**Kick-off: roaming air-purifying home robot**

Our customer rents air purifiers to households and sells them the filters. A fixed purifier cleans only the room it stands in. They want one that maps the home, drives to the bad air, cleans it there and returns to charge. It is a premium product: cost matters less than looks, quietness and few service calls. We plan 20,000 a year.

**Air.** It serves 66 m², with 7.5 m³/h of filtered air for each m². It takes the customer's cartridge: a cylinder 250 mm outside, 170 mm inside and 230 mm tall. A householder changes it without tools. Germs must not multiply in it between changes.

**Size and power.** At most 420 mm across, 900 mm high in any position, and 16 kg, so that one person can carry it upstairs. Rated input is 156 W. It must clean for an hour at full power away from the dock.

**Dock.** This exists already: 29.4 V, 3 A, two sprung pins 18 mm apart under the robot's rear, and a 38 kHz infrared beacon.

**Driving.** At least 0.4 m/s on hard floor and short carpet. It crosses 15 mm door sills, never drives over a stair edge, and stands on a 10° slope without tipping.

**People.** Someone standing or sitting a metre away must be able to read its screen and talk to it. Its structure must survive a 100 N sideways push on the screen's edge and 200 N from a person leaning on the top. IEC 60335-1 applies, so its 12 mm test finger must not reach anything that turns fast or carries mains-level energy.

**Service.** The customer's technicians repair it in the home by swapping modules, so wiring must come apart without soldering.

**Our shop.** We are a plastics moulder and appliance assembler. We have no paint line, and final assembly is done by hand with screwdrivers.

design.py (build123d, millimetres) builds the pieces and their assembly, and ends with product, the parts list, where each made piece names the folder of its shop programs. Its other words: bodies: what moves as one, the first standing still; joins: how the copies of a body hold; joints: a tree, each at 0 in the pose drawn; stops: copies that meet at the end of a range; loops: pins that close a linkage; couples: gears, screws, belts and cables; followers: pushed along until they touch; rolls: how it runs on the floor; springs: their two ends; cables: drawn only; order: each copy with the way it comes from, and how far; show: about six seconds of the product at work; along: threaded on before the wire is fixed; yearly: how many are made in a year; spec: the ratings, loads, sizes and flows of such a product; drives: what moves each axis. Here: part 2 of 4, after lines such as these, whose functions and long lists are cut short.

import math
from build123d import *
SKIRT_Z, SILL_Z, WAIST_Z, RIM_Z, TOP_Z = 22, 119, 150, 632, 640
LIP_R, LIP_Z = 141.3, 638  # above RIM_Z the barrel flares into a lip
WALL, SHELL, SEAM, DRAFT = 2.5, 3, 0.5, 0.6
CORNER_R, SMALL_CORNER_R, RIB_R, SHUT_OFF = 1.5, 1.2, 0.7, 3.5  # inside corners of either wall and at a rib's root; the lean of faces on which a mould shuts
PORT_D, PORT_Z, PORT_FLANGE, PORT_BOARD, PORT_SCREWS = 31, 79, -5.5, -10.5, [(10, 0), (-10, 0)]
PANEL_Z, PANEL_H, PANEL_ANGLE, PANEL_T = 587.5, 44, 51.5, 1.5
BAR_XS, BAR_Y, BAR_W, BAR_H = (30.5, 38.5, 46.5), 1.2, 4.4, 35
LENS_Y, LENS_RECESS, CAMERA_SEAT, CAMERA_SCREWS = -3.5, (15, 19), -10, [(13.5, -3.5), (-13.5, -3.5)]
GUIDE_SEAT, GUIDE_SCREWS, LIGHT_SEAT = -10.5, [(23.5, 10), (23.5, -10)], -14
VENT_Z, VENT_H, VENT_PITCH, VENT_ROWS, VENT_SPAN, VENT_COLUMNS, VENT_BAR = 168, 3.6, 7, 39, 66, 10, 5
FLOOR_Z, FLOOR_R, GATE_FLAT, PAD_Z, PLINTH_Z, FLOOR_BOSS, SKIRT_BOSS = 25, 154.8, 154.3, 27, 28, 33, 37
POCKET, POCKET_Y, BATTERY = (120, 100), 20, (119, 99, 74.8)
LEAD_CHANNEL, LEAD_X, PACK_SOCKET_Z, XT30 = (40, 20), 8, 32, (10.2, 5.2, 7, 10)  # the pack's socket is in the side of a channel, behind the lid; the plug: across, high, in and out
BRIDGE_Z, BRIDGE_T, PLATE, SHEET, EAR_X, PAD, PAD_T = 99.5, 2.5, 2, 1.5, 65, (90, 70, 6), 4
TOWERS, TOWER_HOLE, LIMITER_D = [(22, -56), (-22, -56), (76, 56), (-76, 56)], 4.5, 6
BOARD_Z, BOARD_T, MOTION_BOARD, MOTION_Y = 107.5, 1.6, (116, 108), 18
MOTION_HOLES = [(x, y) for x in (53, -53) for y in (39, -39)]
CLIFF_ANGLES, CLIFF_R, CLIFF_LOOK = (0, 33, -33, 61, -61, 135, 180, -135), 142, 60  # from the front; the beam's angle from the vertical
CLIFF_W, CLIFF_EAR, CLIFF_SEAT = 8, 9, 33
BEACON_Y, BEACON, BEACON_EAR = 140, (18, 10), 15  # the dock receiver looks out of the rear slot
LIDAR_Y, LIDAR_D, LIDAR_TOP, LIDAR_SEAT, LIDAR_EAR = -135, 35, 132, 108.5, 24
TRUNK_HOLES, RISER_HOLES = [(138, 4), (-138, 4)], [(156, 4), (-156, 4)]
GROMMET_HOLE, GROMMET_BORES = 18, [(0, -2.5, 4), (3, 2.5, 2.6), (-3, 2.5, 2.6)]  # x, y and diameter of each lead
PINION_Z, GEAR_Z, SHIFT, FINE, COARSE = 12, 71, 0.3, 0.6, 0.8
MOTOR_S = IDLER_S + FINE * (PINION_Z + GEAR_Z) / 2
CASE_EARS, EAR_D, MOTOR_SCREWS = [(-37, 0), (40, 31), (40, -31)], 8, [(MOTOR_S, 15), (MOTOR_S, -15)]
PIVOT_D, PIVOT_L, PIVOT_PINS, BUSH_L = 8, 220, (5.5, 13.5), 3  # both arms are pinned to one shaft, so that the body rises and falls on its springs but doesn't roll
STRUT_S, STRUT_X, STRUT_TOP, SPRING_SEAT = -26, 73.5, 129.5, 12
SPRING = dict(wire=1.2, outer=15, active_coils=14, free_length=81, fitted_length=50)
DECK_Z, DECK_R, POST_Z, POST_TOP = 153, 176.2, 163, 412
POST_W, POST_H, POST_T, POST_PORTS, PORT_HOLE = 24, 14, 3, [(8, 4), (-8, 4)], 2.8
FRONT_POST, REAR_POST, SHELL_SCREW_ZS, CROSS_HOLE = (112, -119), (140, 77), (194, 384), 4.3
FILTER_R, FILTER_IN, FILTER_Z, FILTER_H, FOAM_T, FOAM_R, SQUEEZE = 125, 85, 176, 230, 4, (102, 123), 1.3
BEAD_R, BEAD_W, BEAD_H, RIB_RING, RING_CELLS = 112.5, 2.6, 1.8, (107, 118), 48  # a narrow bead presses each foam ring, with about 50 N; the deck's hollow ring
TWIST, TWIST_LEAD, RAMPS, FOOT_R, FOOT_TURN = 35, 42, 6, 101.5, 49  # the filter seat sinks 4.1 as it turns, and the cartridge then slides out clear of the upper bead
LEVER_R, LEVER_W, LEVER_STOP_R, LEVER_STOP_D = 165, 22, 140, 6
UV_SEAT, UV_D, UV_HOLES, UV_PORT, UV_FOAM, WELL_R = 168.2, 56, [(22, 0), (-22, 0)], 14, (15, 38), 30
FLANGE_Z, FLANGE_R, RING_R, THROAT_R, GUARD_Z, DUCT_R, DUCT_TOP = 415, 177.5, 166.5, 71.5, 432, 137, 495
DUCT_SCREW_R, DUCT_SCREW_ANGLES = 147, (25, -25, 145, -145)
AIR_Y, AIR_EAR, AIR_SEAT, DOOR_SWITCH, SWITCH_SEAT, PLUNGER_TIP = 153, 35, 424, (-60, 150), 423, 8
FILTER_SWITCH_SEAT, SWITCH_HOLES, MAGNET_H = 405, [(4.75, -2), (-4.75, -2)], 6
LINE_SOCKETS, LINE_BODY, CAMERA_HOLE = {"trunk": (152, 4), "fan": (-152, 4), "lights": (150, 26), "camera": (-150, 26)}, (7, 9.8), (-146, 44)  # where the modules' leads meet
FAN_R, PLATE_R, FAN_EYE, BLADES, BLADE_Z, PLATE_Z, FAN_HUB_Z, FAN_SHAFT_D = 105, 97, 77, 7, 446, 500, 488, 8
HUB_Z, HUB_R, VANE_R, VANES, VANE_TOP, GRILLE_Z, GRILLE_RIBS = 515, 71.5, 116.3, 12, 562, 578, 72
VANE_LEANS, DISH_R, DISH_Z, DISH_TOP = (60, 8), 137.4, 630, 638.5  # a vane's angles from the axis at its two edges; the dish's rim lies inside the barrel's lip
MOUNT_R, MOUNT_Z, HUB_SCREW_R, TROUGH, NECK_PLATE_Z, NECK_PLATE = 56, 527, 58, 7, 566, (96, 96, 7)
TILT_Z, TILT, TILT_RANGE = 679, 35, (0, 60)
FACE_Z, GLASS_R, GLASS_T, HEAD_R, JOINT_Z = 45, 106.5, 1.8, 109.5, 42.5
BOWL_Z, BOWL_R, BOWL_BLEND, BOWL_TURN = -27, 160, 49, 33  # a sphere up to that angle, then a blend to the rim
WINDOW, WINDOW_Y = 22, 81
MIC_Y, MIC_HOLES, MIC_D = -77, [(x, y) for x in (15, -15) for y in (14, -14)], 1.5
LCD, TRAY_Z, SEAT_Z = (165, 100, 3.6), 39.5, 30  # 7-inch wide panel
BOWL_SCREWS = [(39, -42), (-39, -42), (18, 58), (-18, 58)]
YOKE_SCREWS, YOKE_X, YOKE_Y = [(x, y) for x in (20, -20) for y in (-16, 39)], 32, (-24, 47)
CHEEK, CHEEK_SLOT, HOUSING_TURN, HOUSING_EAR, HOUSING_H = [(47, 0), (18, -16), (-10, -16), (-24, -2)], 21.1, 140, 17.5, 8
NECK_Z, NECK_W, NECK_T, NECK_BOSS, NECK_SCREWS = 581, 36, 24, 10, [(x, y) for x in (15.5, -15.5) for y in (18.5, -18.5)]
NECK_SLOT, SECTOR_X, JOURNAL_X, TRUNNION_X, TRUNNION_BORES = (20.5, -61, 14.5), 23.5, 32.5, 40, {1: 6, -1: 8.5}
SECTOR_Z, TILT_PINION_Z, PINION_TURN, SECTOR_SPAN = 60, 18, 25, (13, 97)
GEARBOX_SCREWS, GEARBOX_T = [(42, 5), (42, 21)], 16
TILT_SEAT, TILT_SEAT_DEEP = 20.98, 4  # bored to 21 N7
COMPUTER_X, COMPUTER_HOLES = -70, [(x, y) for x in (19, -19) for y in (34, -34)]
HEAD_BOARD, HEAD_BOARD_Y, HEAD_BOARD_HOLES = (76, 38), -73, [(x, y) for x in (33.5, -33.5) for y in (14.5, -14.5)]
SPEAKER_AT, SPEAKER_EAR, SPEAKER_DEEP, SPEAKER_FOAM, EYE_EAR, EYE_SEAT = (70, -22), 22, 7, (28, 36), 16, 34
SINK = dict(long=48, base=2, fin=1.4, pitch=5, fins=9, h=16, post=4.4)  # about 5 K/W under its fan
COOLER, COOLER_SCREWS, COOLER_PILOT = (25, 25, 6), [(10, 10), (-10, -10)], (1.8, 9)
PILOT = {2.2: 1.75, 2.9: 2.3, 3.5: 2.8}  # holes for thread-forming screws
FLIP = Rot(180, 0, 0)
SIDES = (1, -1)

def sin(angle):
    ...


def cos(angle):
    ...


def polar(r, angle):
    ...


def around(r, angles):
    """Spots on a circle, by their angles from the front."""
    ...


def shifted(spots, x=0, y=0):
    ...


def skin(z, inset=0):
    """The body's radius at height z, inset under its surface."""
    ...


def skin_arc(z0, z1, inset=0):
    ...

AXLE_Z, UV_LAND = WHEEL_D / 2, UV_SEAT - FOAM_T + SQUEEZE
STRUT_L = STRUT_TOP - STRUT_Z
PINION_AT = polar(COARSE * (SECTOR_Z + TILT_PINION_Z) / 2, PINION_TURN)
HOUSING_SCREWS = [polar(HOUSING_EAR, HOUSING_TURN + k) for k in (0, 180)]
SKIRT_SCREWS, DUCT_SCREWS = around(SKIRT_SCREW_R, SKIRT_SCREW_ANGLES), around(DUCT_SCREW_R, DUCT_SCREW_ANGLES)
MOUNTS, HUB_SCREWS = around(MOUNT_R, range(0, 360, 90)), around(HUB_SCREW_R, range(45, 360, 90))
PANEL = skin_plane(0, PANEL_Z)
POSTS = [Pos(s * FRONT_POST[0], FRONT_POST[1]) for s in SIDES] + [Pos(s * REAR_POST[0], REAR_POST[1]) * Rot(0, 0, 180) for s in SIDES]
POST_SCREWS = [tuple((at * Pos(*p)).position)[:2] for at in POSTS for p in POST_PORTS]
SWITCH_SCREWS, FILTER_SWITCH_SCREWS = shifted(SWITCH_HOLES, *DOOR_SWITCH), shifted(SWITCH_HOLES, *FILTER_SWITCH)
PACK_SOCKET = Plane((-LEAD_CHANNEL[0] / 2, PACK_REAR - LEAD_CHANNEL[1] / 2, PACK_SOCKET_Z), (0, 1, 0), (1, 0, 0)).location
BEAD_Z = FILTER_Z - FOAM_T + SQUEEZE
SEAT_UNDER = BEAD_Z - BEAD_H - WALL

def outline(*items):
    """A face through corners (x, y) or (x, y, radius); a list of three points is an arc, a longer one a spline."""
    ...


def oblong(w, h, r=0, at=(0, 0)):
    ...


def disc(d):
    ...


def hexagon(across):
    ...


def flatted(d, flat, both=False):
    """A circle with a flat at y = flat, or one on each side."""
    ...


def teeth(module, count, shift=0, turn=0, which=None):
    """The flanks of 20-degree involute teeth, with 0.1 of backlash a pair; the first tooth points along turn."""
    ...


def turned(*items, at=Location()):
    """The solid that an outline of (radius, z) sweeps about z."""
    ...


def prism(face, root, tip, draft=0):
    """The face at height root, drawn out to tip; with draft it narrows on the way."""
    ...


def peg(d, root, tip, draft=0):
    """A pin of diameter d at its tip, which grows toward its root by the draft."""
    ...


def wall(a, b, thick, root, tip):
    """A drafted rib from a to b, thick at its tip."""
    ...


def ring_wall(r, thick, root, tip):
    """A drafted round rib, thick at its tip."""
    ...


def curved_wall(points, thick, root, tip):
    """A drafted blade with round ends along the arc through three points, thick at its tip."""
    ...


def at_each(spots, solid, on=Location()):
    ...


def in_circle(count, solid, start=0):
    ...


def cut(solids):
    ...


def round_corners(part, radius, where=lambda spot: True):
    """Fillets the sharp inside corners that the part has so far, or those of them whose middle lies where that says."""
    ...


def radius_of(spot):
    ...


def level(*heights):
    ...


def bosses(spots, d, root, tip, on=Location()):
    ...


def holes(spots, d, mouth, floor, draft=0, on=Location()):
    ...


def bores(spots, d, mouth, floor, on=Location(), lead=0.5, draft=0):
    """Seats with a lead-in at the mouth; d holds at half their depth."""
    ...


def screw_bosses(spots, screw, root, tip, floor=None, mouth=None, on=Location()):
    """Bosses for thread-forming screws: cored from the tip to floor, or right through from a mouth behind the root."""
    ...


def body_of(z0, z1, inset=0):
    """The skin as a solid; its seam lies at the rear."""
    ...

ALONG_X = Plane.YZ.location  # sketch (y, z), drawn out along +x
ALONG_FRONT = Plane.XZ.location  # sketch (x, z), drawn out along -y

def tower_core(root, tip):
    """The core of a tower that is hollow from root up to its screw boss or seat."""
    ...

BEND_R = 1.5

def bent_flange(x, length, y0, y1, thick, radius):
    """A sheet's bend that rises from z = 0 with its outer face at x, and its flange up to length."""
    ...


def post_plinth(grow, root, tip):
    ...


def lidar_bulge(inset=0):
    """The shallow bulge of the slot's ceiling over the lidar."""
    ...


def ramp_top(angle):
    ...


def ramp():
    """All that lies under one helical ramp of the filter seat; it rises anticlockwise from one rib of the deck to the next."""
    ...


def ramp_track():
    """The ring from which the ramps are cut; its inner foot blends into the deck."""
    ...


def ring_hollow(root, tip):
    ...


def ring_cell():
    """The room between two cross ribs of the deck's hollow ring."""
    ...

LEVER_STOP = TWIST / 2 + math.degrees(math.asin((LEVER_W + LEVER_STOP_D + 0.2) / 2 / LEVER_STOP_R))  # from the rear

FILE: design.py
def make_filter_deck():
    """The slot's ceiling, stiffened by a hollow ring; it carries the four posts, and inside the ring the ramps of the filter seat."""
    top, (inner, outer) = POST_Z, RIB_RING
    with BuildPart() as part:
        add(peg(2 * DECK_R, WAIST_Z, DECK_Z))
        add(turned((inner - 4.2, DECK_Z), (inner - 4, top - 1.8), (inner, top), (outer, top), (outer + 4, top - 1.8), (outer + 4.2, DECK_Z), at=Rot(0, 0, 90)))
        add(in_circle(RAMPS, wall((34, 0), (inner - 3.4, 0), 1.8, DECK_Z, DECK_Z + 7.6)) + [Rot(0, 0, 90) * ring_wall(34, 1.8, DECK_Z, DECK_Z + 8)])
        add([wall(*[around(r, [s * a])[0] for r in (outer + 3.4, 170)], 1.8, DECK_Z, DECK_Z + 7) for s in SIDES for a in (22, 66, 104, 140)])
        add([wall(*[around(r, [180 + s * LEVER_STOP])[0] for r in (outer + 3.4, LEVER_STOP_R)], 1.8, DECK_Z, DECK_Z + 7) for s in SIDES])
        stops = around(LEVER_STOP_R, [180 + s * LEVER_STOP for s in SIDES])
        bosses(stops, LEVER_STOP_D, DECK_Z, SEAT_UNDER - 3)
        add([wall(*[around(r, [a])[0] for r in (FILTER_R + 0.8, FILTER_R + 12)], 2, DECK_Z, FILTER_Z + 9) for a in (30, -30, 80, -80)])  # the filter's stops
        add(post_plinth(0, DECK_Z, POST_Z))
        ends = [(at * Pos(s * POST_W / 2, 5)).position for at in POSTS for s in SIDES]
        add([wall(tuple(end.normalized() * (outer + 3.4))[:2], tuple(end)[:2], 1.8, DECK_Z, DECK_Z + 7) for end in ends])
        round_corners(part, SMALL_CORNER_R, lambda spot: spot.Z < DECK_Z + 6 and not FOOT_R < radius_of(spot) < inner)
        add(in_circle(RAMPS, ramp() & ramp_track()))
        add(lidar_bulge() - ring_hollow(WAIST_Z - 6, DECK_Z))
        cut(lidar_bulge(SHELL) - peg(2 * (outer + 4.4 + SMALL_CORNER_R), WAIST_Z - 6, DECK_Z, DRAFT))
        holes(stops, LEVER_STOP_D - 3.2, SEAT_UNDER - 3, DECK_Z + 1, DRAFT)
        cut(post_plinth(-WALL, WAIST_Z, POST_Z - SHELL))
        cut(prism(oblong(60, 36, 8, (0, DECK_R)), WAIST_Z, DECK_Z))  # fingers hook behind the rear cover here
        holes(POST_SCREWS, 3.9, WAIST_Z, POST_Z)
        holes(TOWERS, LIMITER_D + 0.2, WAIST_Z, DECK_Z)
        holes(TRUNK_HOLES, GROMMET_HOLE, WAIST_Z, DECK_Z)
        holes([(0, 0)], UV_PORT, WAIST_Z, DECK_Z)
        cut(in_circle(RING_CELLS, ring_cell()))
    return part.part


def bead(face, crest):
    """The section of a sealing bead that stands on a face, from its inner to its outer foot."""
    half, flank = BEAD_W / 2, 1.2 * abs(crest - face)
    return [(BEAD_R - half - flank, face), (BEAD_R - half, crest), (BEAD_R + half, crest), (BEAD_R + half + flank, face)]


def make_filter_seat():
    """The twist seat shuts the filter's lower end and carries the UV board in a well. About 20 N on its lever lift the cartridge; the ramps, at 3.8 degrees, lock themselves."""
    top, floor, rim = SEAT_UNDER + WALL, UV_LAND - WALL, FILTER_R - 0.5
    with BuildPart() as part:
        add(turned((0, UV_LAND), (WELL_R - 0.3, UV_LAND), (WELL_R, top), *bead(top, BEAD_Z), (rim - 0.1, top), (rim, SEAT_UNDER), (rim - 0.1, SEAT_UNDER - 2.5), (rim - 1.9, SEAT_UNDER - 2.5),
                   (rim - 2, SEAT_UNDER), *bead(SEAT_UNDER, SEAT_UNDER + 1.2)[::-1], (WELL_R + WALL, SEAT_UNDER), (WELL_R + WALL - 0.3, floor), (0, floor)))
        foot = ring_wall(FOOT_R, 2, SEAT_UNDER, DECK_Z) & prism(oblong(10, 17, 0, (FOOT_R, 0)), SEAT_UNDER, DECK_Z, DRAFT)
        sole = Plane((FOOT_R, 0, ramp_top(FOOT_TURN)), z_dir=(0, -TWIST_LEAD, 2 * math.pi * FOOT_R))
        add(in_circle(RAMPS, foot.split(sole), FOOT_TURN))
        add(in_circle(RAMPS, wall((WELL_R + 1.5, 0), (FOOT_R, 0), 1.6, SEAT_UNDER, SEAT_UNDER - 3.5), FOOT_TURN))
        lever = [prism(outline((rim - 1.5, -LEVER_W / 2), (LEVER_R, -LEVER_W / 2, 1), (LEVER_R, LEVER_W / 2, 1), (rim - 1.5, LEVER_W / 2)), SEAT_UNDER, top)]
        lever += [wall((rim - 1.4, s * (LEVER_W / 2 - 1.3)), (LEVER_R - 1.5, s * (LEVER_W / 2 - 1.3)), 1.9, SEAT_UNDER, SEAT_UNDER - 6.5) for s in SIDES]
        add([Rot(0, 0, 90 + TWIST / 2) * piece for piece in lever])
        holes([(0, 0)], UV_PORT, floor, UV_LAND)
        screw_bosses(UV_HOLES, 2.2, UV_LAND, UV_SEAT, floor)
    return part.part


def post_section():
    """A channel with an open screw port in each corner."""
    with BuildSketch() as section:
        with Locations((0, POST_H / 2)):
            RectangleRounded(POST_W, POST_H, 0.8)
        with Locations((0, POST_T + POST_H / 2)):
            Rectangle(POST_W - 2 * POST_T, POST_H, mode=Mode.SUBTRACT)
        with Locations(*POST_PORTS):
            Circle(3.4)
            Circle(PORT_HOLE / 2, mode=Mode.SUBTRACT)
        for x, y in POST_PORTS:
            with Locations(Pos(x, y) * Rot(0, 0, math.copysign(35, x)) * Pos(0, 2.5)):
                Rectangle(1.4, 5, mode=Mode.SUBTRACT)
    return section.face()


def make_post():
    with BuildPart() as part:
        extrude(post_section(), POST_TOP - POST_Z)
        holes([(0, z - POST_Z) for z in SHELL_SCREW_ZS], CROSS_HOLE, 1, -POST_T - 1, on=ALONG_FRONT)
    return part.part


def make_filter_seal():
    """Faced with a slip film, on which the bead slides."""
    with BuildPart() as part:
        with BuildSketch():
            Circle(FOAM_R[1])
            Circle(FOAM_R[0], mode=Mode.SUBTRACT)
        extrude(amount=FOAM_T)
    return part.part


def make_uv_seal():
    """It shuts the UV board's plug hole off from the clean air."""
    with BuildPart() as part:
        with BuildSketch():
            Circle(UV_FOAM[1] / 2)
            Circle(UV_FOAM[0] / 2, mode=Mode.SUBTRACT)
        extrude(amount=FOAM_T)
    return part.part


def bell_arc(r):
    """The inlet's flare, at radius r about its centre."""
    return [(THROAT_R + 15 - r * sin(a), POST_TOP + 15 - r * cos(a)) for a in (0, 44, 88)]


def duct_towers(w, back, root, tip, corner=0):
    """Round-nosed towers under the duct's screws; their flanks run back to that radius."""
    lean = (tip - root) * math.tan(math.radians(DRAFT))
    r, rounded = w / 2 + lean, [corner + lean] if corner else []
    plan = outline((-r, lean - back, *rounded), (r, lean - back, *rounded), [(r, -DUCT_SCREW_R), (0, -DUCT_SCREW_R - r), (-r, -DUCT_SCREW_R)])
    return [Rot(0, 0, a) * prism(plan, root, tip, DRAFT) for a in DUCT_SCREW_ANGLES]


def make_fan_housing():
    """Flange, the filter's upper bead, inlet bell, finger guard and duct in one."""
    with BuildPart() as part:
        add(turned((FLANGE_R, POST_TOP), (FLANGE_R, FLANGE_Z), *bead(FLANGE_Z, POST_TOP + 0.2)[::-1], bell_arc(12), (THROAT_R + 2.6, GUARD_Z), (THROAT_R - 0.2, GUARD_Z),
                   bell_arc(15)[::-1], *bead(POST_TOP, FILTER_Z + FILTER_H + FOAM_T - SQUEEZE)))
        add([ring_wall(r, 1.8, GUARD_Z, GUARD_Z - 3) for r in range(19, 70, 9)] + [peg(24, GUARD_Z, GUARD_Z - 3, DRAFT), ring_wall(11.4, 1.8, GUARD_Z, GUARD_Z - 6.5)])
        add(in_circle(8, wall((11, 0), (THROAT_R + 1, 0), 2, GUARD_Z, GUARD_Z - 6)))
        add(ring_wall(DUCT_R, 1.8, FLANGE_Z, DUCT_TOP))
        add(duct_towers(12, DUCT_R, FLANGE_Z, DUCT_TOP - 10))
        round_corners(part, SMALL_CORNER_R, lambda spot: radius_of(spot) > FILTER_R and spot.Z < DUCT_TOP - 11)
        screw_bosses(DUCT_SCREWS, 3.5, DUCT_TOP - 11, DUCT_TOP, DUCT_TOP - 13)
        cut(duct_towers(7.5, DUCT_R + 2, POST_TOP, DUCT_TOP - 12.5, SMALL_CORNER_R))
        holes(POST_SCREWS, 3.9, POST_TOP, FLANGE_Z)
        holes(RISER_HOLES, GROMMET_HOLE, POST_TOP, FLANGE_Z)
        screw_bosses([(s * AIR_EAR, AIR_Y) for s in SIDES], 2.9, FLANGE_Z, AIR_SEAT, POST_TOP + 2)
        screw_bosses(SWITCH_SCREWS, 2.2, FLANGE_Z, SWITCH_SEAT, POST_TOP + 2)
        screw_bosses(FILTER_SWITCH_SCREWS, 2.2, POST_TOP, FILTER_SWITCH_SEAT, FLANGE_Z - 2)
        cut([prism(oblong(14, 8, 2, (s * 14, AIR_Y)), POST_TOP, FLANGE_Z) for s in SIDES])  # the air sensors sample the unfiltered air here
    return part.part


def blades(play=0):
    """Their tips are shear-welded 0.8 deep into the shroud; the grooves are drawn as after welding"""
    return in_circle(BLADES, curved_wall([polar(60, 0), polar(83, -27), polar(FAN_R - 2.8, -45.2)], 1.6 + 2 * play, PLATE_Z + WALL, BLADE_Z - 0.8))


def make_impeller():
    """Hub, backward-curved blades and a back plate that is cut back to let the air rise; it turns anticlockwise seen from above."""
    with BuildPart() as part:
        add(peg(2 * PLATE_R, PLATE_Z, PLATE_Z + WALL))
        add(blades())
        round_corners(part, SMALL_CORNER_R, level(PLATE_Z))
        bosses([(0, 0)], 14.5, PLATE_Z, FAN_HUB_Z)
        add(in_circle(BLADES, wall((6, 0), (30, 0), 1.6, PLATE_Z, PLATE_Z - 6), 180))
        round_corners(part, SMALL_CORNER_R, lambda spot: spot.Z > PLATE_Z - 5 and radius_of(spot) < FAN_EYE / 2)
        cut(prism(flatted(FAN_SHAFT_D + 0.05, 3.05), FAN_HUB_Z, PLATE_Z + WALL))
    return part.part


def shroud_arc(r):
    return [(FAN_EYE + 12 - r * sin(a), BLADE_Z - 12 + r * cos(a)) for a in (0, 44, 88)]


def make_impeller_shroud():
    """The ring that is welded to the blade tips and overlaps the inlet bell; the welded wheel is balanced by nicks in its rim"""
    with BuildPart() as part:
        add(turned((FAN_R, BLADE_Z - 2.2), (FAN_R, BLADE_Z), shroud_arc(12), (FAN_EYE - 0.15, GUARD_Z - 3), (FAN_EYE + 2.05, GUARD_Z - 3), shroud_arc(9.8)[::-1]))
        cut(blades(0.05))
    return part.part


def vane_face(offset):
    """A vane's camber line, offset toward its underside, as (along the swirl, z) from the leading to the trailing edge."""
    first, last = VANE_LEANS
    r = (VANE_TOP - HUB_Z) / (sin(first) - sin(last))
    t, z = -r * (cos(first) + cos(last)) / 2, HUB_Z + r * sin(first)
    angle = lambda height: math.degrees(math.asin((z - height) / (r + offset)))
    low, high = angle(HUB_Z + max(-offset, 0)), angle(VANE_TOP)
    return [(t + (r + offset) * cos(a), z - (r + offset) * sin(a)) for a in (low, (low + high) / 2, high)]


def under_vanes(offset, end, inset):
    """What lies under that face of each vane, as far as end along the swirl, in a band that narrows upward from inset inside the two ring walls."""
    face, inner, outer, lean = vane_face(offset), HUB_R + 1.56 + inset, VANE_R - 1.6 - inset, 0.5 * (inset > 0)
    band = turned((inner, HUB_Z), (outer, HUB_Z), (outer - lean, VANE_TOP), (inner + lean, VANE_TOP))
    heel = end + (VANE_TOP - HUB_Z) * math.tan(math.radians(SHUT_OFF))
    room = ALONG_X * prism(outline((face[0][0], HUB_Z), face, (end, VANE_TOP), (heel, HUB_Z)), HUB_R - 6, VANE_R + 2) & band
    return [v for k, v in enumerate(in_circle(VANES, room)) if k % (VANES // 2)]


VANE_END = vane_face(1)[-1][0]


def make_vane_ring():
    """The duct's neck, the guide vanes, which meet the swirl and turn it upward, and the hub that carries the fan motor; two troughs take the cables across."""
    base = HUB_Z + SHELL
    with BuildPart() as part:
        add(turned((RING_R, DUCT_TOP), (RING_R, DUCT_TOP + SHELL), (DUCT_R - 1, DUCT_TOP + SHELL), (VANE_R + 1.6, HUB_Z + 1.2, SHELL), (VANE_R + 0.9, GRILLE_Z), (VANE_R - 0.9, GRILLE_Z),
                   (VANE_R - 1.6, HUB_Z), (DUCT_R - 3.4, DUCT_TOP + 1), (DUCT_R - 3.2, DUCT_TOP - 3), (DUCT_R - 1.4, DUCT_TOP - 3), (DUCT_R - 1.2, DUCT_TOP)))
        add([peg(2 * HUB_R, HUB_Z, base), ring_wall(HUB_R, 1.8, HUB_Z, GRILLE_Z)])
        add(under_vanes(-1, VANE_END, -1.2))
        cut(under_vanes(1, VANE_END + 1, 0.2))
        middle = (HUB_Z + VANE_TOP) / 2  # the cheeks' shallow ends, whose middles lie here, stay sharp: the mould shuts on them
        round_corners(part, SMALL_CORNER_R, lambda spot: base < spot.Z < VANE_TOP - 1 and not level(middle)(spot))
        for s in SIDES:
            add([wall((s * HUB_R, t * TROUGH), (s * (VANE_R - 0.4), t * TROUGH), 1.6, HUB_Z, GRILLE_Z) for t in SIDES])
            add(prism(oblong(VANE_R - HUB_R, 2 * TROUGH, 0, (s * (VANE_R + HUB_R) / 2, 0)), HUB_Z, base))
        bosses(HUB_SCREWS, 12, base, NECK_PLATE_Z)
        round_corners(part, SMALL_CORNER_R, lambda spot: level(DUCT_TOP + SHELL, base)(spot) or spot.Z > base and abs(spot.Y) < TROUGH + 2 * (radius_of(spot) < HUB_R + 5))
        cut([prism(oblong(60, 2 * TROUGH - 3, 0, (s * (VANE_R + HUB_R) / 2, 0)), GRILLE_Z + 1, GRILLE_Z - 20, 1) for s in SIDES])
        cut(at_each(HUB_SCREWS, tower_core(HUB_Z, NECK_PLATE_Z - WALL)))
        holes(HUB_SCREWS, 3.9, HUB_Z, NECK_PLATE_Z)
        screw_bosses(MOUNTS, 3.5, base, MOUNT_Z, HUB_Z + 1.5)
        holes([(0, 0)], 34, HUB_Z, base)
        holes(around(HUB_R - 9, [22.5 + 45 * k for k in range(8)]), 9, HUB_Z, base)  # filtered air cools the motor; a little goes on through neck and troughs
        holes(DUCT_SCREWS, 3.9, DUCT_TOP, DUCT_TOP + SHELL)
        holes([CAMERA_HOLE], 16, DUCT_TOP, DUCT_TOP + SHELL)
        cut(at_each(LINE_SOCKETS.values(), prism(oblong(LINE_BODY[0] + 0.2, LINE_BODY[1] + 0.2), DUCT_TOP, DUCT_TOP + SHELL)))
    return part.part


DISH_KNEE = 600


def make_outlet_dish():
    """The shells' lip leans on its rim, so that no height has to meet."""
    inner, under = VANE_R - 1.2, DISH_TOP - WALL
    with BuildPart() as part:
        add(turned((DISH_R, DISH_Z), (DISH_R - 0.1, DISH_TOP, 1), (130.4, DISH_TOP, 3), (inner + 0.8, DISH_KNEE, 20), (inner, GRILLE_Z), (inner + WALL, GRILLE_Z),
                   (inner + 3.3, DISH_KNEE - 0.5, 22), (132.1, under), (DISH_R - 2.2, under), (DISH_R - 2, DISH_Z)))
        add(peg(2 * HUB_R + 3, GRILLE_Z, NECK_Z, DRAFT))
        add(in_circle(GRILLE_RIBS, wall((HUB_R, 0), (inner + 1, 0), 1.6, GRILLE_Z, NECK_Z + 2)) + [ring_wall(95, 1.6, GRILLE_Z, NECK_Z + 2)])
        add([prism(oblong(inner - HUB_R + 1, 2 * TROUGH + 2, 0, (s * (inner + HUB_R + 1) / 2, 0)), GRILLE_Z, NECK_Z) for s in SIDES])
        add(ring_wall(HUB_R - 2.1, 1.8, GRILLE_Z, GRILLE_Z - 3))
        screw_bosses(HUB_SCREWS, 3.5, GRILLE_Z, NECK_PLATE_Z + PLATE, NECK_Z - 1.8)
        bosses(NECK_SCREWS, 7.4, GRILLE_Z, NECK_PLATE_Z + PLATE)
        holes(NECK_SCREWS, 3.3, NECK_Z, NECK_PLATE_Z + PLATE, DRAFT)
        cut(prism(oblong(30, 18, 4), GRILLE_Z, NECK_Z))
    return part.part


NECK_PLATE_HOLES = [(HUB_SCREWS, 3.9), (NECK_SCREWS, 3.3)]


def make_neck_plate():
    """Under the dish, it takes a push on the head from the neck's screws to the towers of the vane ring"""
    with BuildPart() as part:
        with BuildSketch():
            RectangleRounded(*NECK_PLATE)
            for spots, d in NECK_PLATE_HOLES:
                with Locations(*spots):
                    Circle(d / 2, mode=Mode.SUBTRACT)
        extrude(amount=PLATE)
    return part.part


# ---------------------------------------------------------------- Barrel
BARREL_Z, LIP_LAND = (WAIST_Z + SEAM, TOP_Z), LIP_R - 1.8


def half_barrel(side):
    """The front (-1) or rear (1) half of the barrel, with its flared lip."""
    low, neck, root = BARREL_Z[0], skin(RIM_Z), (LIP_R - 0.1, LIP_Z - 0.6)
    lip = [[(neck, RIM_Z), (neck - 0.3, (RIM_Z + root[1]) / 2), root], [root, (LIP_R - 0.3, TOP_Z - 0.8), (LIP_LAND + 0.4, TOP_Z)], (LIP_LAND - 0.4, TOP_Z), (skin(RIM_Z, SHELL), TOP_Z - 0.6)]
    profile = outline((skin(low) - 0.8, low), skin_arc(low, RIM_Z), *lip, skin_arc(RIM_Z, low + 0.03, SHELL))
    shell = Rot(0, 0, 90 - 90 * side) * Solid.revolve(Plane.XZ * profile, 180, Axis.Z)
    return shell - prism(oblong(400, SEAM), 0, TOP_Z)


def inner_y(x, z, inset=SHELL):
    return math.sqrt(skin(z, inset) ** 2 - x * x)


def panel_outline(plane, grow=0):
    """The front panel's edge, a slot wrapped round the skin, as seen square to the plane."""
    half, r = PANEL_H / 2 + grow, skin(PANEL_Z)
    end = PANEL_ANGLE - math.degrees(PANEL_H / 2 / r)
    def spot(angle, rise):
        z = PANEL_Z + rise
        return tuple(plane.to_local_coords(Vector(*around(skin(z), [angle])[0], z)))[:2]
    nose = lambda s: [spot(s * (end + math.degrees(half * cos(a) / r)), s * half * sin(a)) for a in range(-90, 91, 15)]
    edge = lambda s: [spot(s * end * k / 4, s * half) for k in range(4, -5, -1)]
    return outline(nose(1), edge(1), nose(-1), edge(-1))


def make_front_shell():
    with BuildPart() as part:
        add(half_barrel(-1))
        cut(ALONG_FRONT * prism(panel_outline(Plane.XZ, SEAM), 60, 170) - body_of(PANEL_Z - 40, PANEL_Z + 40, PANEL_T))
        cut(ALONG_FRONT * prism(oblong(110, PANEL_H - 4.5, 3, (0, PANEL_Z - 0.4)), 120, 170))
        inside = body_of(*BARREL_Z, 1.5)
        for z in SHELL_SCREW_ZS:
            spots = [(s * FRONT_POST[0], z) for s in SIDES]
            add([boss & inside for boss in at_each(spots, peg(7.4, 160, -FRONT_POST[1], DRAFT), ALONG_FRONT)])
            bores(spots, PILOT[3.5] - 0.1, -FRONT_POST[1], inner_y(FRONT_POST[0] + 1.4, z), ALONG_FRONT, 0.3, DRAFT)
    return part.part


MAGNET_SPOTS = [(s * REAR_POST[0], z) for s in SIDES for z in SHELL_SCREW_ZS]
KEEPER_SPOTS = [(0, FILTER_Z + 5), (0, FILTER_Z + FILTER_H - 5)]
MAGNET_Y, SWITCH_Z = REAR_POST[1] + MAGNET_H, SWITCH_SEAT + 3.2


def inlet_slots():
    """Drafted slots in rows round the rear cover, 44,000 mm2 in all; none lies at the root of a post."""
    slots, step, posts = [], 2 * VENT_SPAN / VENT_COLUMNS, MAGNET_SPOTS + KEEPER_SPOTS + [(DOOR_SWITCH[0], SWITCH_Z)]
    for z in [VENT_Z + VENT_PITCH * row for row in range(VENT_ROWS)]:
        half_bar = math.degrees(VENT_BAR / 2 / skin(z))
        for start in [step * column - VENT_SPAN for column in range(VENT_COLUMNS)]:
            (x0, y0), (x1, y1) = [(skin(z, SHELL / 2) * sin(a), skin(z, SHELL / 2) * cos(a)) for a in (start + half_bar, start + step - half_bar)]
            if not any(x0 - 7.5 < x < x1 + 7.5 and abs(z - level) < 7.5 + VENT_H / 2 for x, level in posts):
                slots.append(ALONG_FRONT * prism(oblong(x1 - x0, VENT_H + 0.3, 0, ((x0 + x1) / 2, z)), -max(y0, y1) - 6, 7 - min(y0, y1), DRAFT))
    return slots


def make_rear_cover():
    """The filter door and air inlet: four magnet posts, two posts that keep the filter in, two ledges, and a cross rib for the door switch"""
    with BuildPart() as part:
        add(half_barrel(1))
        inside, room = [Rot(0, 0, 180) * body_of(*BARREL_Z, inset) for inset in (1.5, SHELL - 0.4)]
        posts = lambda spots, d, y: at_each(spots, peg(d, -190, -y, DRAFT), ALONG_FRONT)
        cores = lambda spots, d, y: at_each(spots, peg(d, -y + 0.01, -190, DRAFT), ALONG_FRONT)
        solid = posts(MAGNET_SPOTS, 11.5, MAGNET_Y) + posts(KEEPER_SPOTS, 10, FILTER_R + 0.5)
        solid += [ALONG_FRONT * Pos(DOOR_SWITCH[0], SWITCH_Z) * blade for blade in in_circle(4, wall((-0.5, 0), (4.5, 0), 1.6, -190, -DOOR_SWITCH[1] - PLUNGER_TIP))]
        ledges = [ALONG_FRONT * wall((s * 55, DECK_Z + 1.3), (s * 70, DECK_Z + 1.3), 2, -180, -156) for s in SIDES]
        add([piece & inside for piece in solid + ledges])
        cut([core & room for core in cores(MAGNET_SPOTS, 5.2, MAGNET_Y) + cores(KEEPER_SPOTS, 5.2, FILTER_R + 0.5)])
        holes(MAGNET_SPOTS, 8.05, -MAGNET_Y, -MAGNET_Y - 3, on=ALONG_FRONT)
        cut(inlet_slots())
    return part.part


def panel_skin(inset):
    return PANEL.location.inverse() * body_of(PANEL_Z - 40, PANEL_Z + 40, inset)


def lens_recess(grow=0):
    oval = lambda z, shrink: Wire.make_ellipse(LENS_RECESS[1] / 2 + grow - shrink, LENS_RECESS[0] / 2 + grow - shrink, Plane((0, LENS_Y + 2, z), (0, 1, 0)))
    return Solid.make_loft([oval(1, -0.2), oval(-5 - grow, 0.7)], True)


def make_front_panel():
    """Built square to the skin at its middle."""
    guide_screws, boss_d = [(s * x, y + BAR_Y) for s in SIDES for x, y in GUIDE_SCREWS], 4.8
    with BuildPart() as part:
        extrude(panel_outline(PANEL), -80)
        cut(panel_skin(PANEL_T))
        add(lens_recess(PANEL_T))
        add(panel_skin(0), mode=Mode.INTERSECT)
        bosses(guide_screws, boss_d, -2.9, GUIDE_SEAT)
        bosses(CAMERA_SCREWS, boss_d, -1.2, CAMERA_SEAT)
        round_corners(part, RIB_R)
        cut(lens_recess())
        holes([(0, LENS_Y)], 9, 0, -8)
        cut([prism(oblong(BAR_W + 0.4, BAR_H + 0.4, BAR_W / 2 + 0.1, (s * x, BAR_Y)), 1, -12) for s in SIDES for x in BAR_XS])
        bores(guide_screws, PILOT[2.2], GUIDE_SEAT, -3.5, lead=0.3, draft=DRAFT)
        bores(CAMERA_SCREWS, PILOT[2.2], CAMERA_SEAT, -3, lead=0.3, draft=DRAFT)
    return part.part


def make_light_guide():
    """Three diffusing bars on a plate; turned half round it serves the other side."""
    r = skin(PANEL_Z) / PANEL.y_dir.Z
    with BuildPart() as part:
        add([prism(oblong(BAR_W, BAR_H, BAR_W / 2 - 0.1, (x, 0)), GUIDE_SEAT, 0, DRAFT) for x in BAR_XS])
        add(ALONG_FRONT * Pos(0, -r - 0.1) * peg(2 * r, -20, 20), mode=Mode.INTERSECT)
        extrude(Pos(0, 0, GUIDE_SEAT) * oblong(31, BAR_H + 1, 2, (35, 0)), -1.5)
        bosses(GUIDE_SCREWS, 5, GUIDE_SEAT - 1.5, LIGHT_SEAT)
        holes(GUIDE_SCREWS, 2.5, GUIDE_SEAT, LIGHT_SEAT)
    return part.part


# ---------------------------------------------------------------- Head
def make_neck():
    """The hollow column with both trunnions; the leads and their small plugs pass the wide bore, and the narrow one seats the magnet"""
    foot, r = NECK_Z - TILT_Z, NECK_T / 2
    def column(inset):
        lean = -foot * math.tan(math.radians(DRAFT))
        side = outline((r - inset + lean, foot), [(r - inset, 0), (0, r - inset), (inset - r, 0)], (inset - r - lean, foot))
        return ALONG_X * prism(side, -30, 30) & prism(oblong(NECK_W + 2 * (lean - inset), 40), foot, 20, DRAFT)
    with BuildPart() as part:
        add(column(0))
        add(prism(oblong(NECK_W + 3, 46, 4), foot, foot + 4.5))
        round_corners(part, CORNER_R, lambda spot: abs(spot.Y) > r)
        add([wall((x, 0.6 * y), (x, y), 4, foot + SHELL, foot + NECK_BOSS - 0.5) for x, y in NECK_SCREWS])
        x = NECK_W / 2 - 1
        trunnion = turned((0, x), (8.1, x), (7.9, JOURNAL_X - 1), (7.3, JOURNAL_X - 1), (7.3, JOURNAL_X), (6, JOURNAL_X), (6, TRUNNION_X - 0.5), (5.5, TRUNNION_X), (0, TRUNNION_X))
        add([ALONG_X * trunnion, ALONG_X * FLIP * trunnion])
        round_corners(part, RIB_R, lambda spot: spot.Z > -r and abs(spot.X) < SECTOR_X)
        cut([ALONG_X * Rot(0, 0, k) * prism(oblong(20, 4, 0, (0, 8.5)), SECTOR_X, JOURNAL_X) for k in (0, 180)])  # flats for the sector
        cut(column(SHELL))
        round_corners(part, CORNER_R, lambda spot: spot.Z > foot + NECK_BOSS and abs(spot.X) < NECK_W / 2)
        for s in SIDES:
            holes([(0, 0)], TRUNNION_BORES[s], s * TRUNNION_X, s * 12, DRAFT, ALONG_X)
        holes([(0, 0)], 8.05, TRUNNION_X, TRUNNION_X - 3, on=ALONG_X)
        screw_bosses(NECK_SCREWS, 2.9, foot + SHELL, foot + NECK_BOSS, mouth=foot)
    return part.part


def make_tilt_sector():
    """Keyed on the neck, between its shoulder and the bearing; the pinion walks round it"""
    step, hub = 360 / SECTOR_Z, JOURNAL_X - SECTOR_X - 0.2
    count = round((SECTOR_SPAN[1] - SECTOR_SPAN[0]) / step) + 1
    first = TILT + PINION_TURN - step * round((TILT + PINION_TURN - SECTOR_SPAN[0]) / step)
    with BuildPart() as part:
        extrude(outline(*teeth(COARSE, SECTOR_Z, 0, first, range(count)), polar(9, first + step * count + 40), polar(9, first - 45)), 4)
        cut(prism(outline(*[[polar(r, a) for a in (SECTOR_SPAN[0] + 8, sum(SECTOR_SPAN) / 2, SECTOR_SPAN[1] - 8)][::way] for r, way in ((12, 1), (20, -1))]), 4, 2.2))
        bosses([(0, 0)], 20.4, 0, hub)
        cut(prism(flatted(16.3, 6.6, True), hub, 0, DRAFT))
    return part.part


def make_tilt_pinion():
    """The flat carries the torque, and retaining compound keeps it on"""
    with BuildPart() as part:
        extrude(outline(*teeth(COARSE, TILT_PINION_Z)), 7)
        cut(prism(flatted(5.05, 2.03), 0, 7))
    return part.part


YOKE_HOLE, YOKE_NUT_HOLE, GEARBOX_PILOT, CHEEK_R = 3.3, 4.2, 17, 3
YOKE_FOOT = 5  # the cheeks' outline begins this far under the web

def make_yoke():
    """The steel fork between the bezel and the two bearings"""
    x, top = YOKE_X + SHEET, SEAT_Z - YOKE_FOOT
    with BuildPart() as part:
        add(prism(oblong(2 * (YOKE_X - BEND_R), YOKE_Y[1] - YOKE_Y[0], 0, (0, sum(YOKE_Y) / 2)), SEAT_Z - SHEET, SEAT_Z))
        for s in SIDES:
            add(Pos(0, 0, SEAT_Z) * Rot(0, 180, 0) * bent_flange(s * x, YOKE_FOOT, *YOKE_Y, SHEET, BEND_R))
            add(ALONG_X * prism(outline((YOKE_Y[0], top), (YOKE_Y[1], top), *[(*p, CHEEK_R) for p in CHEEK]), s * x, s * YOKE_X))
        r = CHEEK_SLOT / 2
        cut(ALONG_X * Rot(0, 0, HOUSING_TURN + 90) * prism(outline([(0, r), (-r, 0), (0, -r)], (40, -r), (40, r)), -x, x))
        holes(HOUSING_SCREWS, YOKE_NUT_HOLE, -x, x, on=ALONG_X)
        holes(GEARBOX_SCREWS, YOKE_NUT_HOLE, 0, x, on=ALONG_X)
        holes([PINION_AT], GEARBOX_PILOT, 0, x, on=ALONG_X)
        holes(YOKE_SCREWS, YOKE_HOLE, SEAT_Z, SEAT_Z - SHEET)
    return part.part


def make_bearing_housing():
    """For a 6801 bearing (12 x 21 x 5), which stands 1 proud and so pilots it in the yoke"""
    ears = [(s * HOUSING_EAR, 0) for s in SIDES]
    with BuildPart() as part:
        bosses([(0, 0)], 25, 0, HOUSING_H)
        bosses(ears, 7.4, 0, HOUSING_H)
        add(wall(*ears, 3, 0, HOUSING_H))
        bores([(0, 0)], TILT_SEAT, 0, TILT_SEAT_DEEP)
        holes([(0, 0)], 18, TILT_SEAT_DEEP, HOUSING_H, DRAFT)
        holes(ears, 3.3, 0, HOUSING_H)
    return part.part


PLATE_TOP = FACE_Z - GLASS_T
COMPUTER_SCREWS, HEAD_BOARD_SCREWS = shifted(COMPUTER_HOLES, COMPUTER_X), shifted(HEAD_BOARD_HOLES, 0, HEAD_BOARD_Y)
SPEAKER_SCREWS, EYE_SCREWS = shifted([(0, s * SPEAKER_EAR) for s in SIDES], *SPEAKER_AT), [(s * EYE_EAR, WINDOW_Y) for s in SIDES]


def tray(grow, floor):
    return prism(oblong(LCD[0] + 1 + 2 * grow, LCD[1] + 1 + 2 * grow, 1 + grow), PLATE_TOP, floor, 1)


def make_bezel():
    """The thin ring round the glass, and behind it the tray that carries all that is in the head."""
    under, r = PLATE_TOP - 2.2, HEAD_R - WALL - 0.3
    with BuildPart() as part:
        add(turned((0, PLATE_TOP), (GLASS_R + 0.7, PLATE_TOP), (GLASS_R + 0.75, FACE_Z), (HEAD_R - 0.1, FACE_Z, 1.2), (HEAD_R, JOINT_Z), (r, JOINT_Z), (r - 0.3, 38.5), (r - 1.9, 38.5), (r - 2, under), (0, under)))
        add(tray(2.2, TRAY_Z - 2.2))
        cut(tray(0, TRAY_Z))
        cut(prism(oblong(44, 8, 2, (0, -42)), TRAY_Z, TRAY_Z - 2.2))  # the display's flat cable
        cut(prism(oblong(WINDOW - 3, WINDOW - 3, 3, (0, WINDOW_Y)), PLATE_TOP, under))
        holes(shifted(MIC_HOLES, 0, MIC_Y), MIC_D, PLATE_TOP, under)  # the tape under the glass and under the array seals each port all round
        for spots, screw, tip in ((YOKE_SCREWS + BOWL_SCREWS + SPEAKER_SCREWS, 2.9, SEAT_Z), (COMPUTER_SCREWS + HEAD_BOARD_SCREWS, 2.2, SEAT_Z), (EYE_SCREWS, 2.2, EYE_SEAT)):
            for in_tray, root in ((True, TRAY_Z - 2.2), (False, under)):
                if some := [p for p in spots if (abs(p[1]) < LCD[1] / 2 and abs(p[0]) < LCD[0] / 2) == in_tray]:
                    screw_bosses(some, screw, root, tip, root + 1.3)
    return part.part


def bowl_of(inset=0):
    """The bowl as a solid, inset under its surface."""
    arc = lambda r, x, z, *angles: [(x + (r - inset) * sin(a), z - (r - inset) * cos(a)) for a in angles]
    step = BOWL_R - BOWL_BLEND
    bottom = arc(BOWL_R, 0, BOWL_Z + BOWL_R, 0, BOWL_TURN / 2, BOWL_TURN)
    blend = arc(BOWL_BLEND, step * sin(BOWL_TURN), BOWL_Z + BOWL_R - step * cos(BOWL_TURN), BOWL_TURN, 60, 88.5)
    return turned(bottom, blend, (HEAD_R - inset, JOINT_Z), (0, JOINT_Z), at=Rot(0, 0, 90))


def bowl_tower_core():
    return peg(6.2, BOWL_Z, SEAT_Z - 2.2, DRAFT)


def make_bowl():
    half, front, rear = NECK_SLOT
    with BuildPart() as part:
        add(bowl_of())
        cut(bowl_of(WALL))
        inside = bowl_of(1)
        guard = ALONG_X * prism(outline((-10, 30), (-10, -10, 9), (12, -10, 9), (12, 8), (44, 30)), -30, 30)  # lets the trunnions in
        walls = [wall((s * (half + 1.3), front - 1), (s * (half + 1.3), 42), 1.4, BOWL_Z, 20) - guard for s in SIDES]
        duct = Pos(*SPEAKER_AT) * ring_wall(sum(SPEAKER_FOAM) / 4, 1.5, BOWL_Z, SEAT_Z - SPEAKER_DEEP - FOAM_T + SQUEEZE)  # from the speaker's seal to its grille
        add([piece & inside for piece in [duct, *walls, *at_each(BOWL_SCREWS, peg(10.2, BOWL_Z, SEAT_Z, DRAFT))]])
        round_corners(part, RIB_R)
        cut(prism(oblong(2 * half, rear - front, 3, (0, (front + rear) / 2)), -30, -8))  # the neck's slot; its ends are the stops, 4 degrees past the range
        cut(at_each(BOWL_SCREWS, bowl_tower_core()))
        holes(BOWL_SCREWS, 3.3, 0, SEAT_Z)
        cut(at_each([(s * x, y) for s in SIDES for x in (27.5, 33.5) for y in range(-30, 13, 6)], prism(hexagon(3.5), -30, -10)))  # for heat
        cut(at_each(shifted([tuple(at.position)[:2] for at in HexLocations(2.3, 7, 7) if at.position.length < 12.5], *SPEAKER_AT), prism(hexagon(3), -22, 6)))  # for sound
    return part.part


def make_speaker_seal():
    with BuildPart() as part:
        with BuildSketch():
            Circle(SPEAKER_FOAM[1] / 2)
            Circle(SPEAKER_FOAM[0] / 2, mode=Mode.SUBTRACT)
        extrude(amount=FOAM_T)
    return part.part


def sink_section():
    """A comb; the two fins that take the fan's screws are thick."""
    middles = [SINK["pitch"] * (k - SINK["fins"] // 2) for k in range(SINK["fins"])]
    flanks = [(x - half, x + half) for x in middles for half in [SINK["post" if abs(x) == COOLER_SCREWS[0][1] else "fin"] / 2]]
    comb = [p for left, right in flanks for p in ((left, SINK["base"]), (left, SINK["h"]), (right, SINK["h"]), (right, SINK["base"]))]
    return [(flanks[0][0], 0), *comb[1:-1], (flanks[-1][1], 0)]


def make_heat_sink():
    with BuildPart() as part:
        extrude(Plane.YZ * outline(*sink_section()), SINK["long"] / 2, both=True)
        holes(COOLER_SCREWS, COOLER_PILOT[0], SINK["h"], SINK["h"] - COOLER_PILOT[1])
    return part.part


# ---------------------------------------------------------------- Circuit boards, bare
RANGE_BOARD, RANGE_BOARD_Y, LIGHT_BOARD, LIGHT_BOARD_X = (30, 24), -3, (31, 35), 35
MOTION_HOLE, SMALL_BOARD_HOLE = 3.2, 2.4


def bare_board(shape, spots, d):
    with BuildPart() as part:
        extrude(shape, BOARD_T)
        holes(spots, d, 0, BOARD_T)
    return part.part


def make_motion_board():
    return bare_board(oblong(*MOTION_BOARD, 3), MOTION_HOLES, MOTION_HOLE)


def make_head_board():
    return bare_board(oblong(*HEAD_BOARD, 3), HEAD_BOARD_HOLES, SMALL_BOARD_HOLE)


def make_range_board():
    return bare_board(oblong(*RANGE_BOARD, 2, (0, RANGE_BOARD_Y)), PORT_SCREWS, SMALL_BOARD_HOLE)


def make_light_board():
    return bare_board(oblong(*LIGHT_BOARD, 2, (LIGHT_BOARD_X, 0)), GUIDE_SCREWS, SMALL_BOARD_HOLE)


def make_uv_board():
    return bare_board(disc(UV_D), UV_HOLES, SMALL_BOARD_HOLE)


# ---------------------------------------------------------------- Bought parts, to their outer sizes
def lathed(*items):
    with BuildPart() as part:
        revolve(Plane.XZ * outline(*items), Axis.Z)
    return part.part


def sleeve(bore, d, length):
    return lathed((bore / 2, 0), (d / 2, 0), (d / 2, length), (bore / 2, length))


def pan_screw(d, length, head, high, point=0):
    """A cross-recessed pan head; with a point it forms its own thread."""
    tip = (0.1 * d, -length) if point else (0.39 * d, -length)
    with BuildPart() as part:
        revolve(Plane.XZ * outline((0, -length), tip, (d / 2, -length + (point or 0.12 * d)), (d / 2, 0), (head / 2, 0), (head / 2, 0.55 * high), (0.32 * head, high), (0, high)), Axis.Z)
        cut(in_circle(2, prism(oblong(0.5 * head, 0.12 * head), 0.45 * high, high)) + [prism(oblong(0.12 * head, 0.5 * head), 0.45 * high, high)])
    return part.part


def tapping(d, length):
    return pan_screw(d, length, 1.9 * d, 0.83 * d, 0.8 * d)


def nut(d, across, high, collar):
    with BuildPart() as part:
        extrude(hexagon(across), high)
        add(peg(0.9 * across, high, high + collar))
        holes([(0, 0)], d, 0, high + collar)
    return part.part


def e_clip(groove, d, thick):
    with BuildPart() as part:
        with BuildSketch():
            Circle(d / 2)
            Circle(groove / 2, mode=Mode.SUBTRACT)
            with Locations((d / 2, 0)):
                Rectangle(d, 0.85 * groove, mode=Mode.SUBTRACT)
        extrude(amount=thick)
    return part.part


def dowel(d, length):
    c = d / 10
    return lathed((0, 0), (d / 2 - c, 0), (d / 2, c), (d / 2, length - c), (d / 2 - c, length), (0, length))


def spring_pin(d, length):
    with BuildPart() as part:
        add(dowel(d + 0.04, length))
        holes([(0, 0)], 0.6 * d, 0, length)
        cut(prism(oblong(d, 0.3, 0, (d / 2, 0)), 0, length))
    return part.part


def make_roller_pin():
    """The knurl is drawn as a plain band, as it lies in the fork"""
    return lathed((0, 0), (1.6, 0), (2, 0.4), (2, 17.5), (2.02, 17.5), (2.02, 20), (0, 20))


def rubber_pad(high):
    return lathed((0, 0), (5, 0), (4.2, -high), (0, -high))


def clinch_nut(d, shank, body, high):
    return lathed((d / 2, -0.9), (shank / 2, -0.9), (shank / 2, 0), (body / 2, 0), (body / 2, high), (d / 2, high))


def make_bush():
    return lathed((4.03, -1), (7.5, -1), (7.5, 0), (5, 0), (5, BUSH_L), (4.03, BUSH_L))


def make_shoulder_screw():
    """Origin at the shoulder's end."""
    with BuildPart() as part:
        revolve(Plane.XZ * outline((0, -8), (1.6, -8), (2, -7.5), (2, 0), (2.49, 0), (2.49, 12), (4.5, 12), (4.5, 16), (0, 16)), Axis.Z)
        cut(prism(hexagon(3), 13.5, 16))
    return part.part


SPACER_L = WAIST_Z - SHELL - BRIDGE_Z - BRIDGE_T


def make_hex_spacer():
    with BuildPart() as part:
        extrude(hexagon(8), SPACER_L)
        add(peg(4, 0, -8))
        holes([(0, 0)], 4, SPACER_L, SPACER_L - 10)
    return part.part


def make_wheel_stator():
    with BuildPart() as part:
        add(turned((1.55, 2), (8, 2), (8, 0), (21, 0), (21, -36), (19, -36), (19, -44), (0, -44), (0, -38), (1.55, -38), (1.55, -31), (10.5, -31), (10.5, -7), (1.55, -7)))
        holes(shifted(MOTOR_SCREWS, -MOTOR_S), 3, 0, -5)
    return part.part


def make_wheel_rotor():
    with BuildPart() as part:
        add(turned((0, 11), (1.2, 11), (1.5, 10.7), (1.5, -7.1), (10, -7.1), (10, -30.9), (1.5, -30.9), (1.5, -37.5), (0, -37.5)))
        cut(prism(oblong(4, 1, 0, (0, 1.5)), 3.3, 11))
    return part.part


def damper_eye(z):
    return ALONG_X * Pos(0, z) * (peg(10, -3, 3) - peg(5.05, -3, 3))


def make_damper_body():
    """Origin in its upper eye."""
    with BuildPart() as part:
        add(turned((0, -4), (2.9, -4), (2.9, -8), (8, -8), (8, -SPRING_SEAT), (5.5, -SPRING_SEAT), (5.5, -48), (1.55, -48), (1.55, -45), (4, -45), (4, -11), (0, -11)))
        add(damper_eye(0))
    return part.part


def make_damper_rod():
    cup = -SPRING_SEAT - SPRING["fitted_length"]
    with BuildPart() as part:
        add(turned((0, -23.5), (3.95, -23.5), (3.95, -26.5), (1.5, -26.5), (1.5, cup - 2), (2.9, cup - 2), (2.9, 4 - STRUT_L), (0, 4 - STRUT_L)))
        add(damper_eye(-STRUT_L))
    return part.part


def make_spring_retainer():
    with BuildPart() as part:
        add(peg(16, -2, 0))
        holes([(0, 0)], 3, -2, 0)
        cut(prism(oblong(8, 2.6, 0, (4, 0)), -2, 0))
    return part.part


def make_battery():
    with BuildPart() as part:
        with BuildSketch():
            RectangleRounded(*BATTERY[:2], 6)
        extrude(amount=BATTERY[2])
        chamfer(part.edges().group_by(Axis.Z)[-1], 1.5)
        cut(prism(oblong(LEAD_CHANNEL[0], 2 * LEAD_CHANNEL[1], 2, (0, BATTERY[1] / 2)), 0, BATTERY[2]))
        cut(Pos(0, -POCKET_Y, -SKIRT_Z) * PACK_SOCKET * prism(xt30(1), 0, -XT30[2]))
    return part.part


def xt30(inset=0):
    """The keyed section of an XT30 plug."""
    w, h = XT30[0] / 2 - inset / 2, XT30[1] / 2 - inset / 2
    return outline((-w, -h), (w, -h, h - 0.1), (w, h, h - 0.1), (-w, h))


def make_battery_plug():
    with BuildPart() as part:
        add([prism(xt30(0.96), -XT30[2], 0), prism(xt30(), 0, XT30[3])])
    return part.part


def line_nose(grow=0):
    """The keyed nose of a line plug, with the barb of its latch."""
    w, h = LINE_BODY[0] / 2 - 0.8 + grow, LINE_BODY[1] / 2 - 0.8 + grow
    barb = ALONG_FRONT * prism(outline((w - 0.1, -8 - grow), (w + 0.5 + grow, -8 - grow), (w + 0.5 + grow, -7.6), (w - 0.1, -6 + grow)), -1.5 - grow, 1.5 + grow)
    return [prism(outline((-w, -h), (w, -h), (w, h), (1.5 - w, h), (-w, h - 1.5)), -10, -2), barb]


def make_line_socket():
    """Origin under its rim; two barbs catch behind a wall 3 thick."""
    y = LINE_BODY[1] / 2
    with BuildPart() as part:
        add([prism(oblong(*LINE_BODY), -10, 7), prism(oblong(LINE_BODY[0] + 2.4, LINE_BODY[1] + 2.4), 0, 1.5)])
        add([ALONG_X * prism(outline((s * y, -SHELL - 0.05), (s * (y + 0.6), -SHELL - 0.05), (s * y, -SHELL - 3)), -2, 2) for s in SIDES])
        cut(line_nose(0.05))
    return part.part


def make_line_plug():
    with BuildPart() as part:
        add([prism(oblong(*LINE_BODY), -17, -10), *line_nose()])
    return part.part


def eared(body, spots, hole, z, thick=1.5):
    """A module with a flat ear at each screw."""
    with BuildPart() as part:
        add(body)
        for x, y in spots:
            add([Pos(x, y) * peg(hole + 3.6, z, z + thick), Rot(0, 0, math.degrees(math.atan2(y, x))) * prism(oblong(math.hypot(x, y), hole + 3.6, 0, (math.hypot(x, y) / 2, 0)), z, z + thick)])
        holes(spots, hole, z, z + thick)
    return part.part


def make_cliff_sensor():
    """Its nose lies in a notch of the floor, and its window faces down and out, toward -y."""
    top, chin = CLIFF_SEAT + 1.5, (-2.3, SKIRT_Z + 0.5)
    brow = (chin[0] - 6 * cos(CLIFF_LOOK), chin[1] + 6 * sin(CLIFF_LOOK))
    side = outline((5, FLOOR_Z), (0.8, FLOOR_Z), (0.8, chin[1]), chin, brow, (brow[0], top), (5, top))
    return eared(ALONG_X * prism(side, -CLIFF_W / 2, CLIFF_W / 2), [(CLIFF_EAR, 0)], 2.4, CLIFF_SEAT)


def make_dock_receiver():
    """Two eyes with a wall between them: the robot steers until both see the dock's beams."""
    with BuildPart() as part:
        add(eared(prism(oblong(*BEACON, 1), LIDAR_SEAT - 2, LIDAR_TOP - 2), [(s * BEACON_EAR, 0) for s in SIDES], 3.2, LIDAR_SEAT - 2, 2))
        holes([(s * 4.5, LIDAR_TOP - 7) for s in SIDES], 6, -BEACON[1] / 2, 0, on=ALONG_FRONT)
    return part.part


def make_lidar_base():
    return eared(prism(oblong(38.6, 38.6, 8), 98, SILL_Z - SHELL - 0.3) - peg(6.1, 102, SILL_Z), [(s * LIDAR_EAR, 0) for s in SIDES], 3.2, LIDAR_SEAT - 2, 2)


def make_lidar_turret():
    with BuildPart() as part:
        add(turned((0, 102.1), (3, 102.1), (3, SILL_Z - SHELL + 0.2), (LIDAR_D / 2, SILL_Z - SHELL + 0.2), (LIDAR_D / 2, LIDAR_TOP, 1), (0, LIDAR_TOP)))
        holes([(s * 5.5, LIDAR_TOP - 5.5) for s in SIDES], 6.5, 20, 13, on=ALONG_FRONT)
    return part.part


def make_main_switch():
    with BuildPart() as part:
        add([prism(oblong(19, 12.7), -11, 0), prism(oblong(21, 15), 0, 2), ALONG_FRONT * prism(outline((-8.3, 2), (8.3, 2), (8.3, 5.1), (-8.3, 3)), -5, 5)])
        add([prism(oblong(0.8, 4.8, 0, (s * 3.5, 0)), -17.1, -11) for s in SIDES])
    return part.part


def make_door_switch():
    with BuildPart() as part:
        add(prism(oblong(20, 16, 0, (0, -3)), 0, 6.4))
        holes(SWITCH_HOLES, 2.4, 0, 6.4)
        cut(prism(oblong(3.2, 10), 1.6, 4.8))
    return part.part


def make_door_plunger():
    """As the shut door or the filter holds it: 2 past its switching point, and 2 short of its end."""
    with BuildPart() as part:
        extrude(Pos(0, 0, 1.7) * oblong(3, 11, 0, (0, PLUNGER_TIP - 5.5)), 3)
    return part.part


def make_air_sensors():
    return eared(prism(oblong(58, 21, 2), FLANGE_Z + 0.2, FLANGE_Z + 40), [(s * AIR_EAR, 0) for s in SIDES], 3.2, AIR_SEAT, 2)


def make_filter_cap():
    """The mesh sleeve between the two caps isn't drawn"""
    return sleeve(2 * FILTER_IN, 2 * FILTER_R, 8)


def make_filter_pleats():
    """2 m2 of paper, drawn with a third of its pleats"""
    with BuildPart() as part:
        extrude(outline(*[polar(FILTER_R - 2 - 22 * (k % 2), 2.5 * k) for k in range(144)]), FILTER_H - 16)
        holes([(0, 0)], 2 * FILTER_IN + 24, 0, FILTER_H)
    return part.part


FAN_MOTOR_Z = HUB_Z + 6


def make_fan_stator():
    z = FAN_MOTOR_Z
    body = turned((4.05, z - 9), (15, z - 9), (15, z), (45, z, 3), (45, z + 34, 3), (15, z + 34), (15, z + 38), (0, z + 38), (0, z + 35), (4.05, z + 35), (4.05, z + 29), (26, z + 29), (26, z + 4), (4.05, z + 4))
    with BuildPart() as part:
        add(body)
        add(in_circle(4, prism(outline((40, -8), [(MOUNT_R, -8), (MOUNT_R + 8, 0), (MOUNT_R, 8)], (40, 8)), MOUNT_Z + 3, MOUNT_Z + 5)))
        holes(MOUNTS, 8, MOUNT_Z, MOUNT_Z + 8)
    return part.part


def make_fan_rotor():
    """The nut clamps the impeller's hub between the shaft's collar and a wide washer, at 7 MPa."""
    z, r, seat = FAN_MOTOR_Z, FAN_SHAFT_D / 2, PLATE_Z + WALL
    with BuildPart() as part:
        add(turned((0, z + 34.5), (r, z + 34.5), (r, z + 28.9), (25.5, z + 28.9), (25.5, z + 4.1), (r, z + 4.1), (r, seat + 3), (7.5, seat + 3), (7.5, seat), (r, seat),
                   (r, FAN_HUB_Z + 0.5), (3, FAN_HUB_Z + 0.5), (3, FAN_HUB_Z - 11), (0, FAN_HUB_Z - 11)))
        cut(prism(oblong(10, 4, 0, (0, 5)), FAN_HUB_Z, seat))
    return part.part


def make_grommet():
    return lathed((2.5, 0), (6, 0), (6, 3), (4, 3), (4, 5), (6, 5), (6, 8), (2.5, 8))


def make_cable_grommet():
    """It is slit to each bore, and grips the leads."""
    r = GROMMET_HOLE / 2
    with BuildPart() as part:
        add(turned((0, -1.5), (r, -1.5), (r + 0.8, 0), (r, 0), (r, SHELL), (r + 2.5, SHELL), (r + 2.5, SHELL + 1.5), (0, SHELL + 1.5)))
        for x, y, d in GROMMET_BORES:
            holes([(x, y)], d, -1.5, SHELL + 1.5)
    return part.part
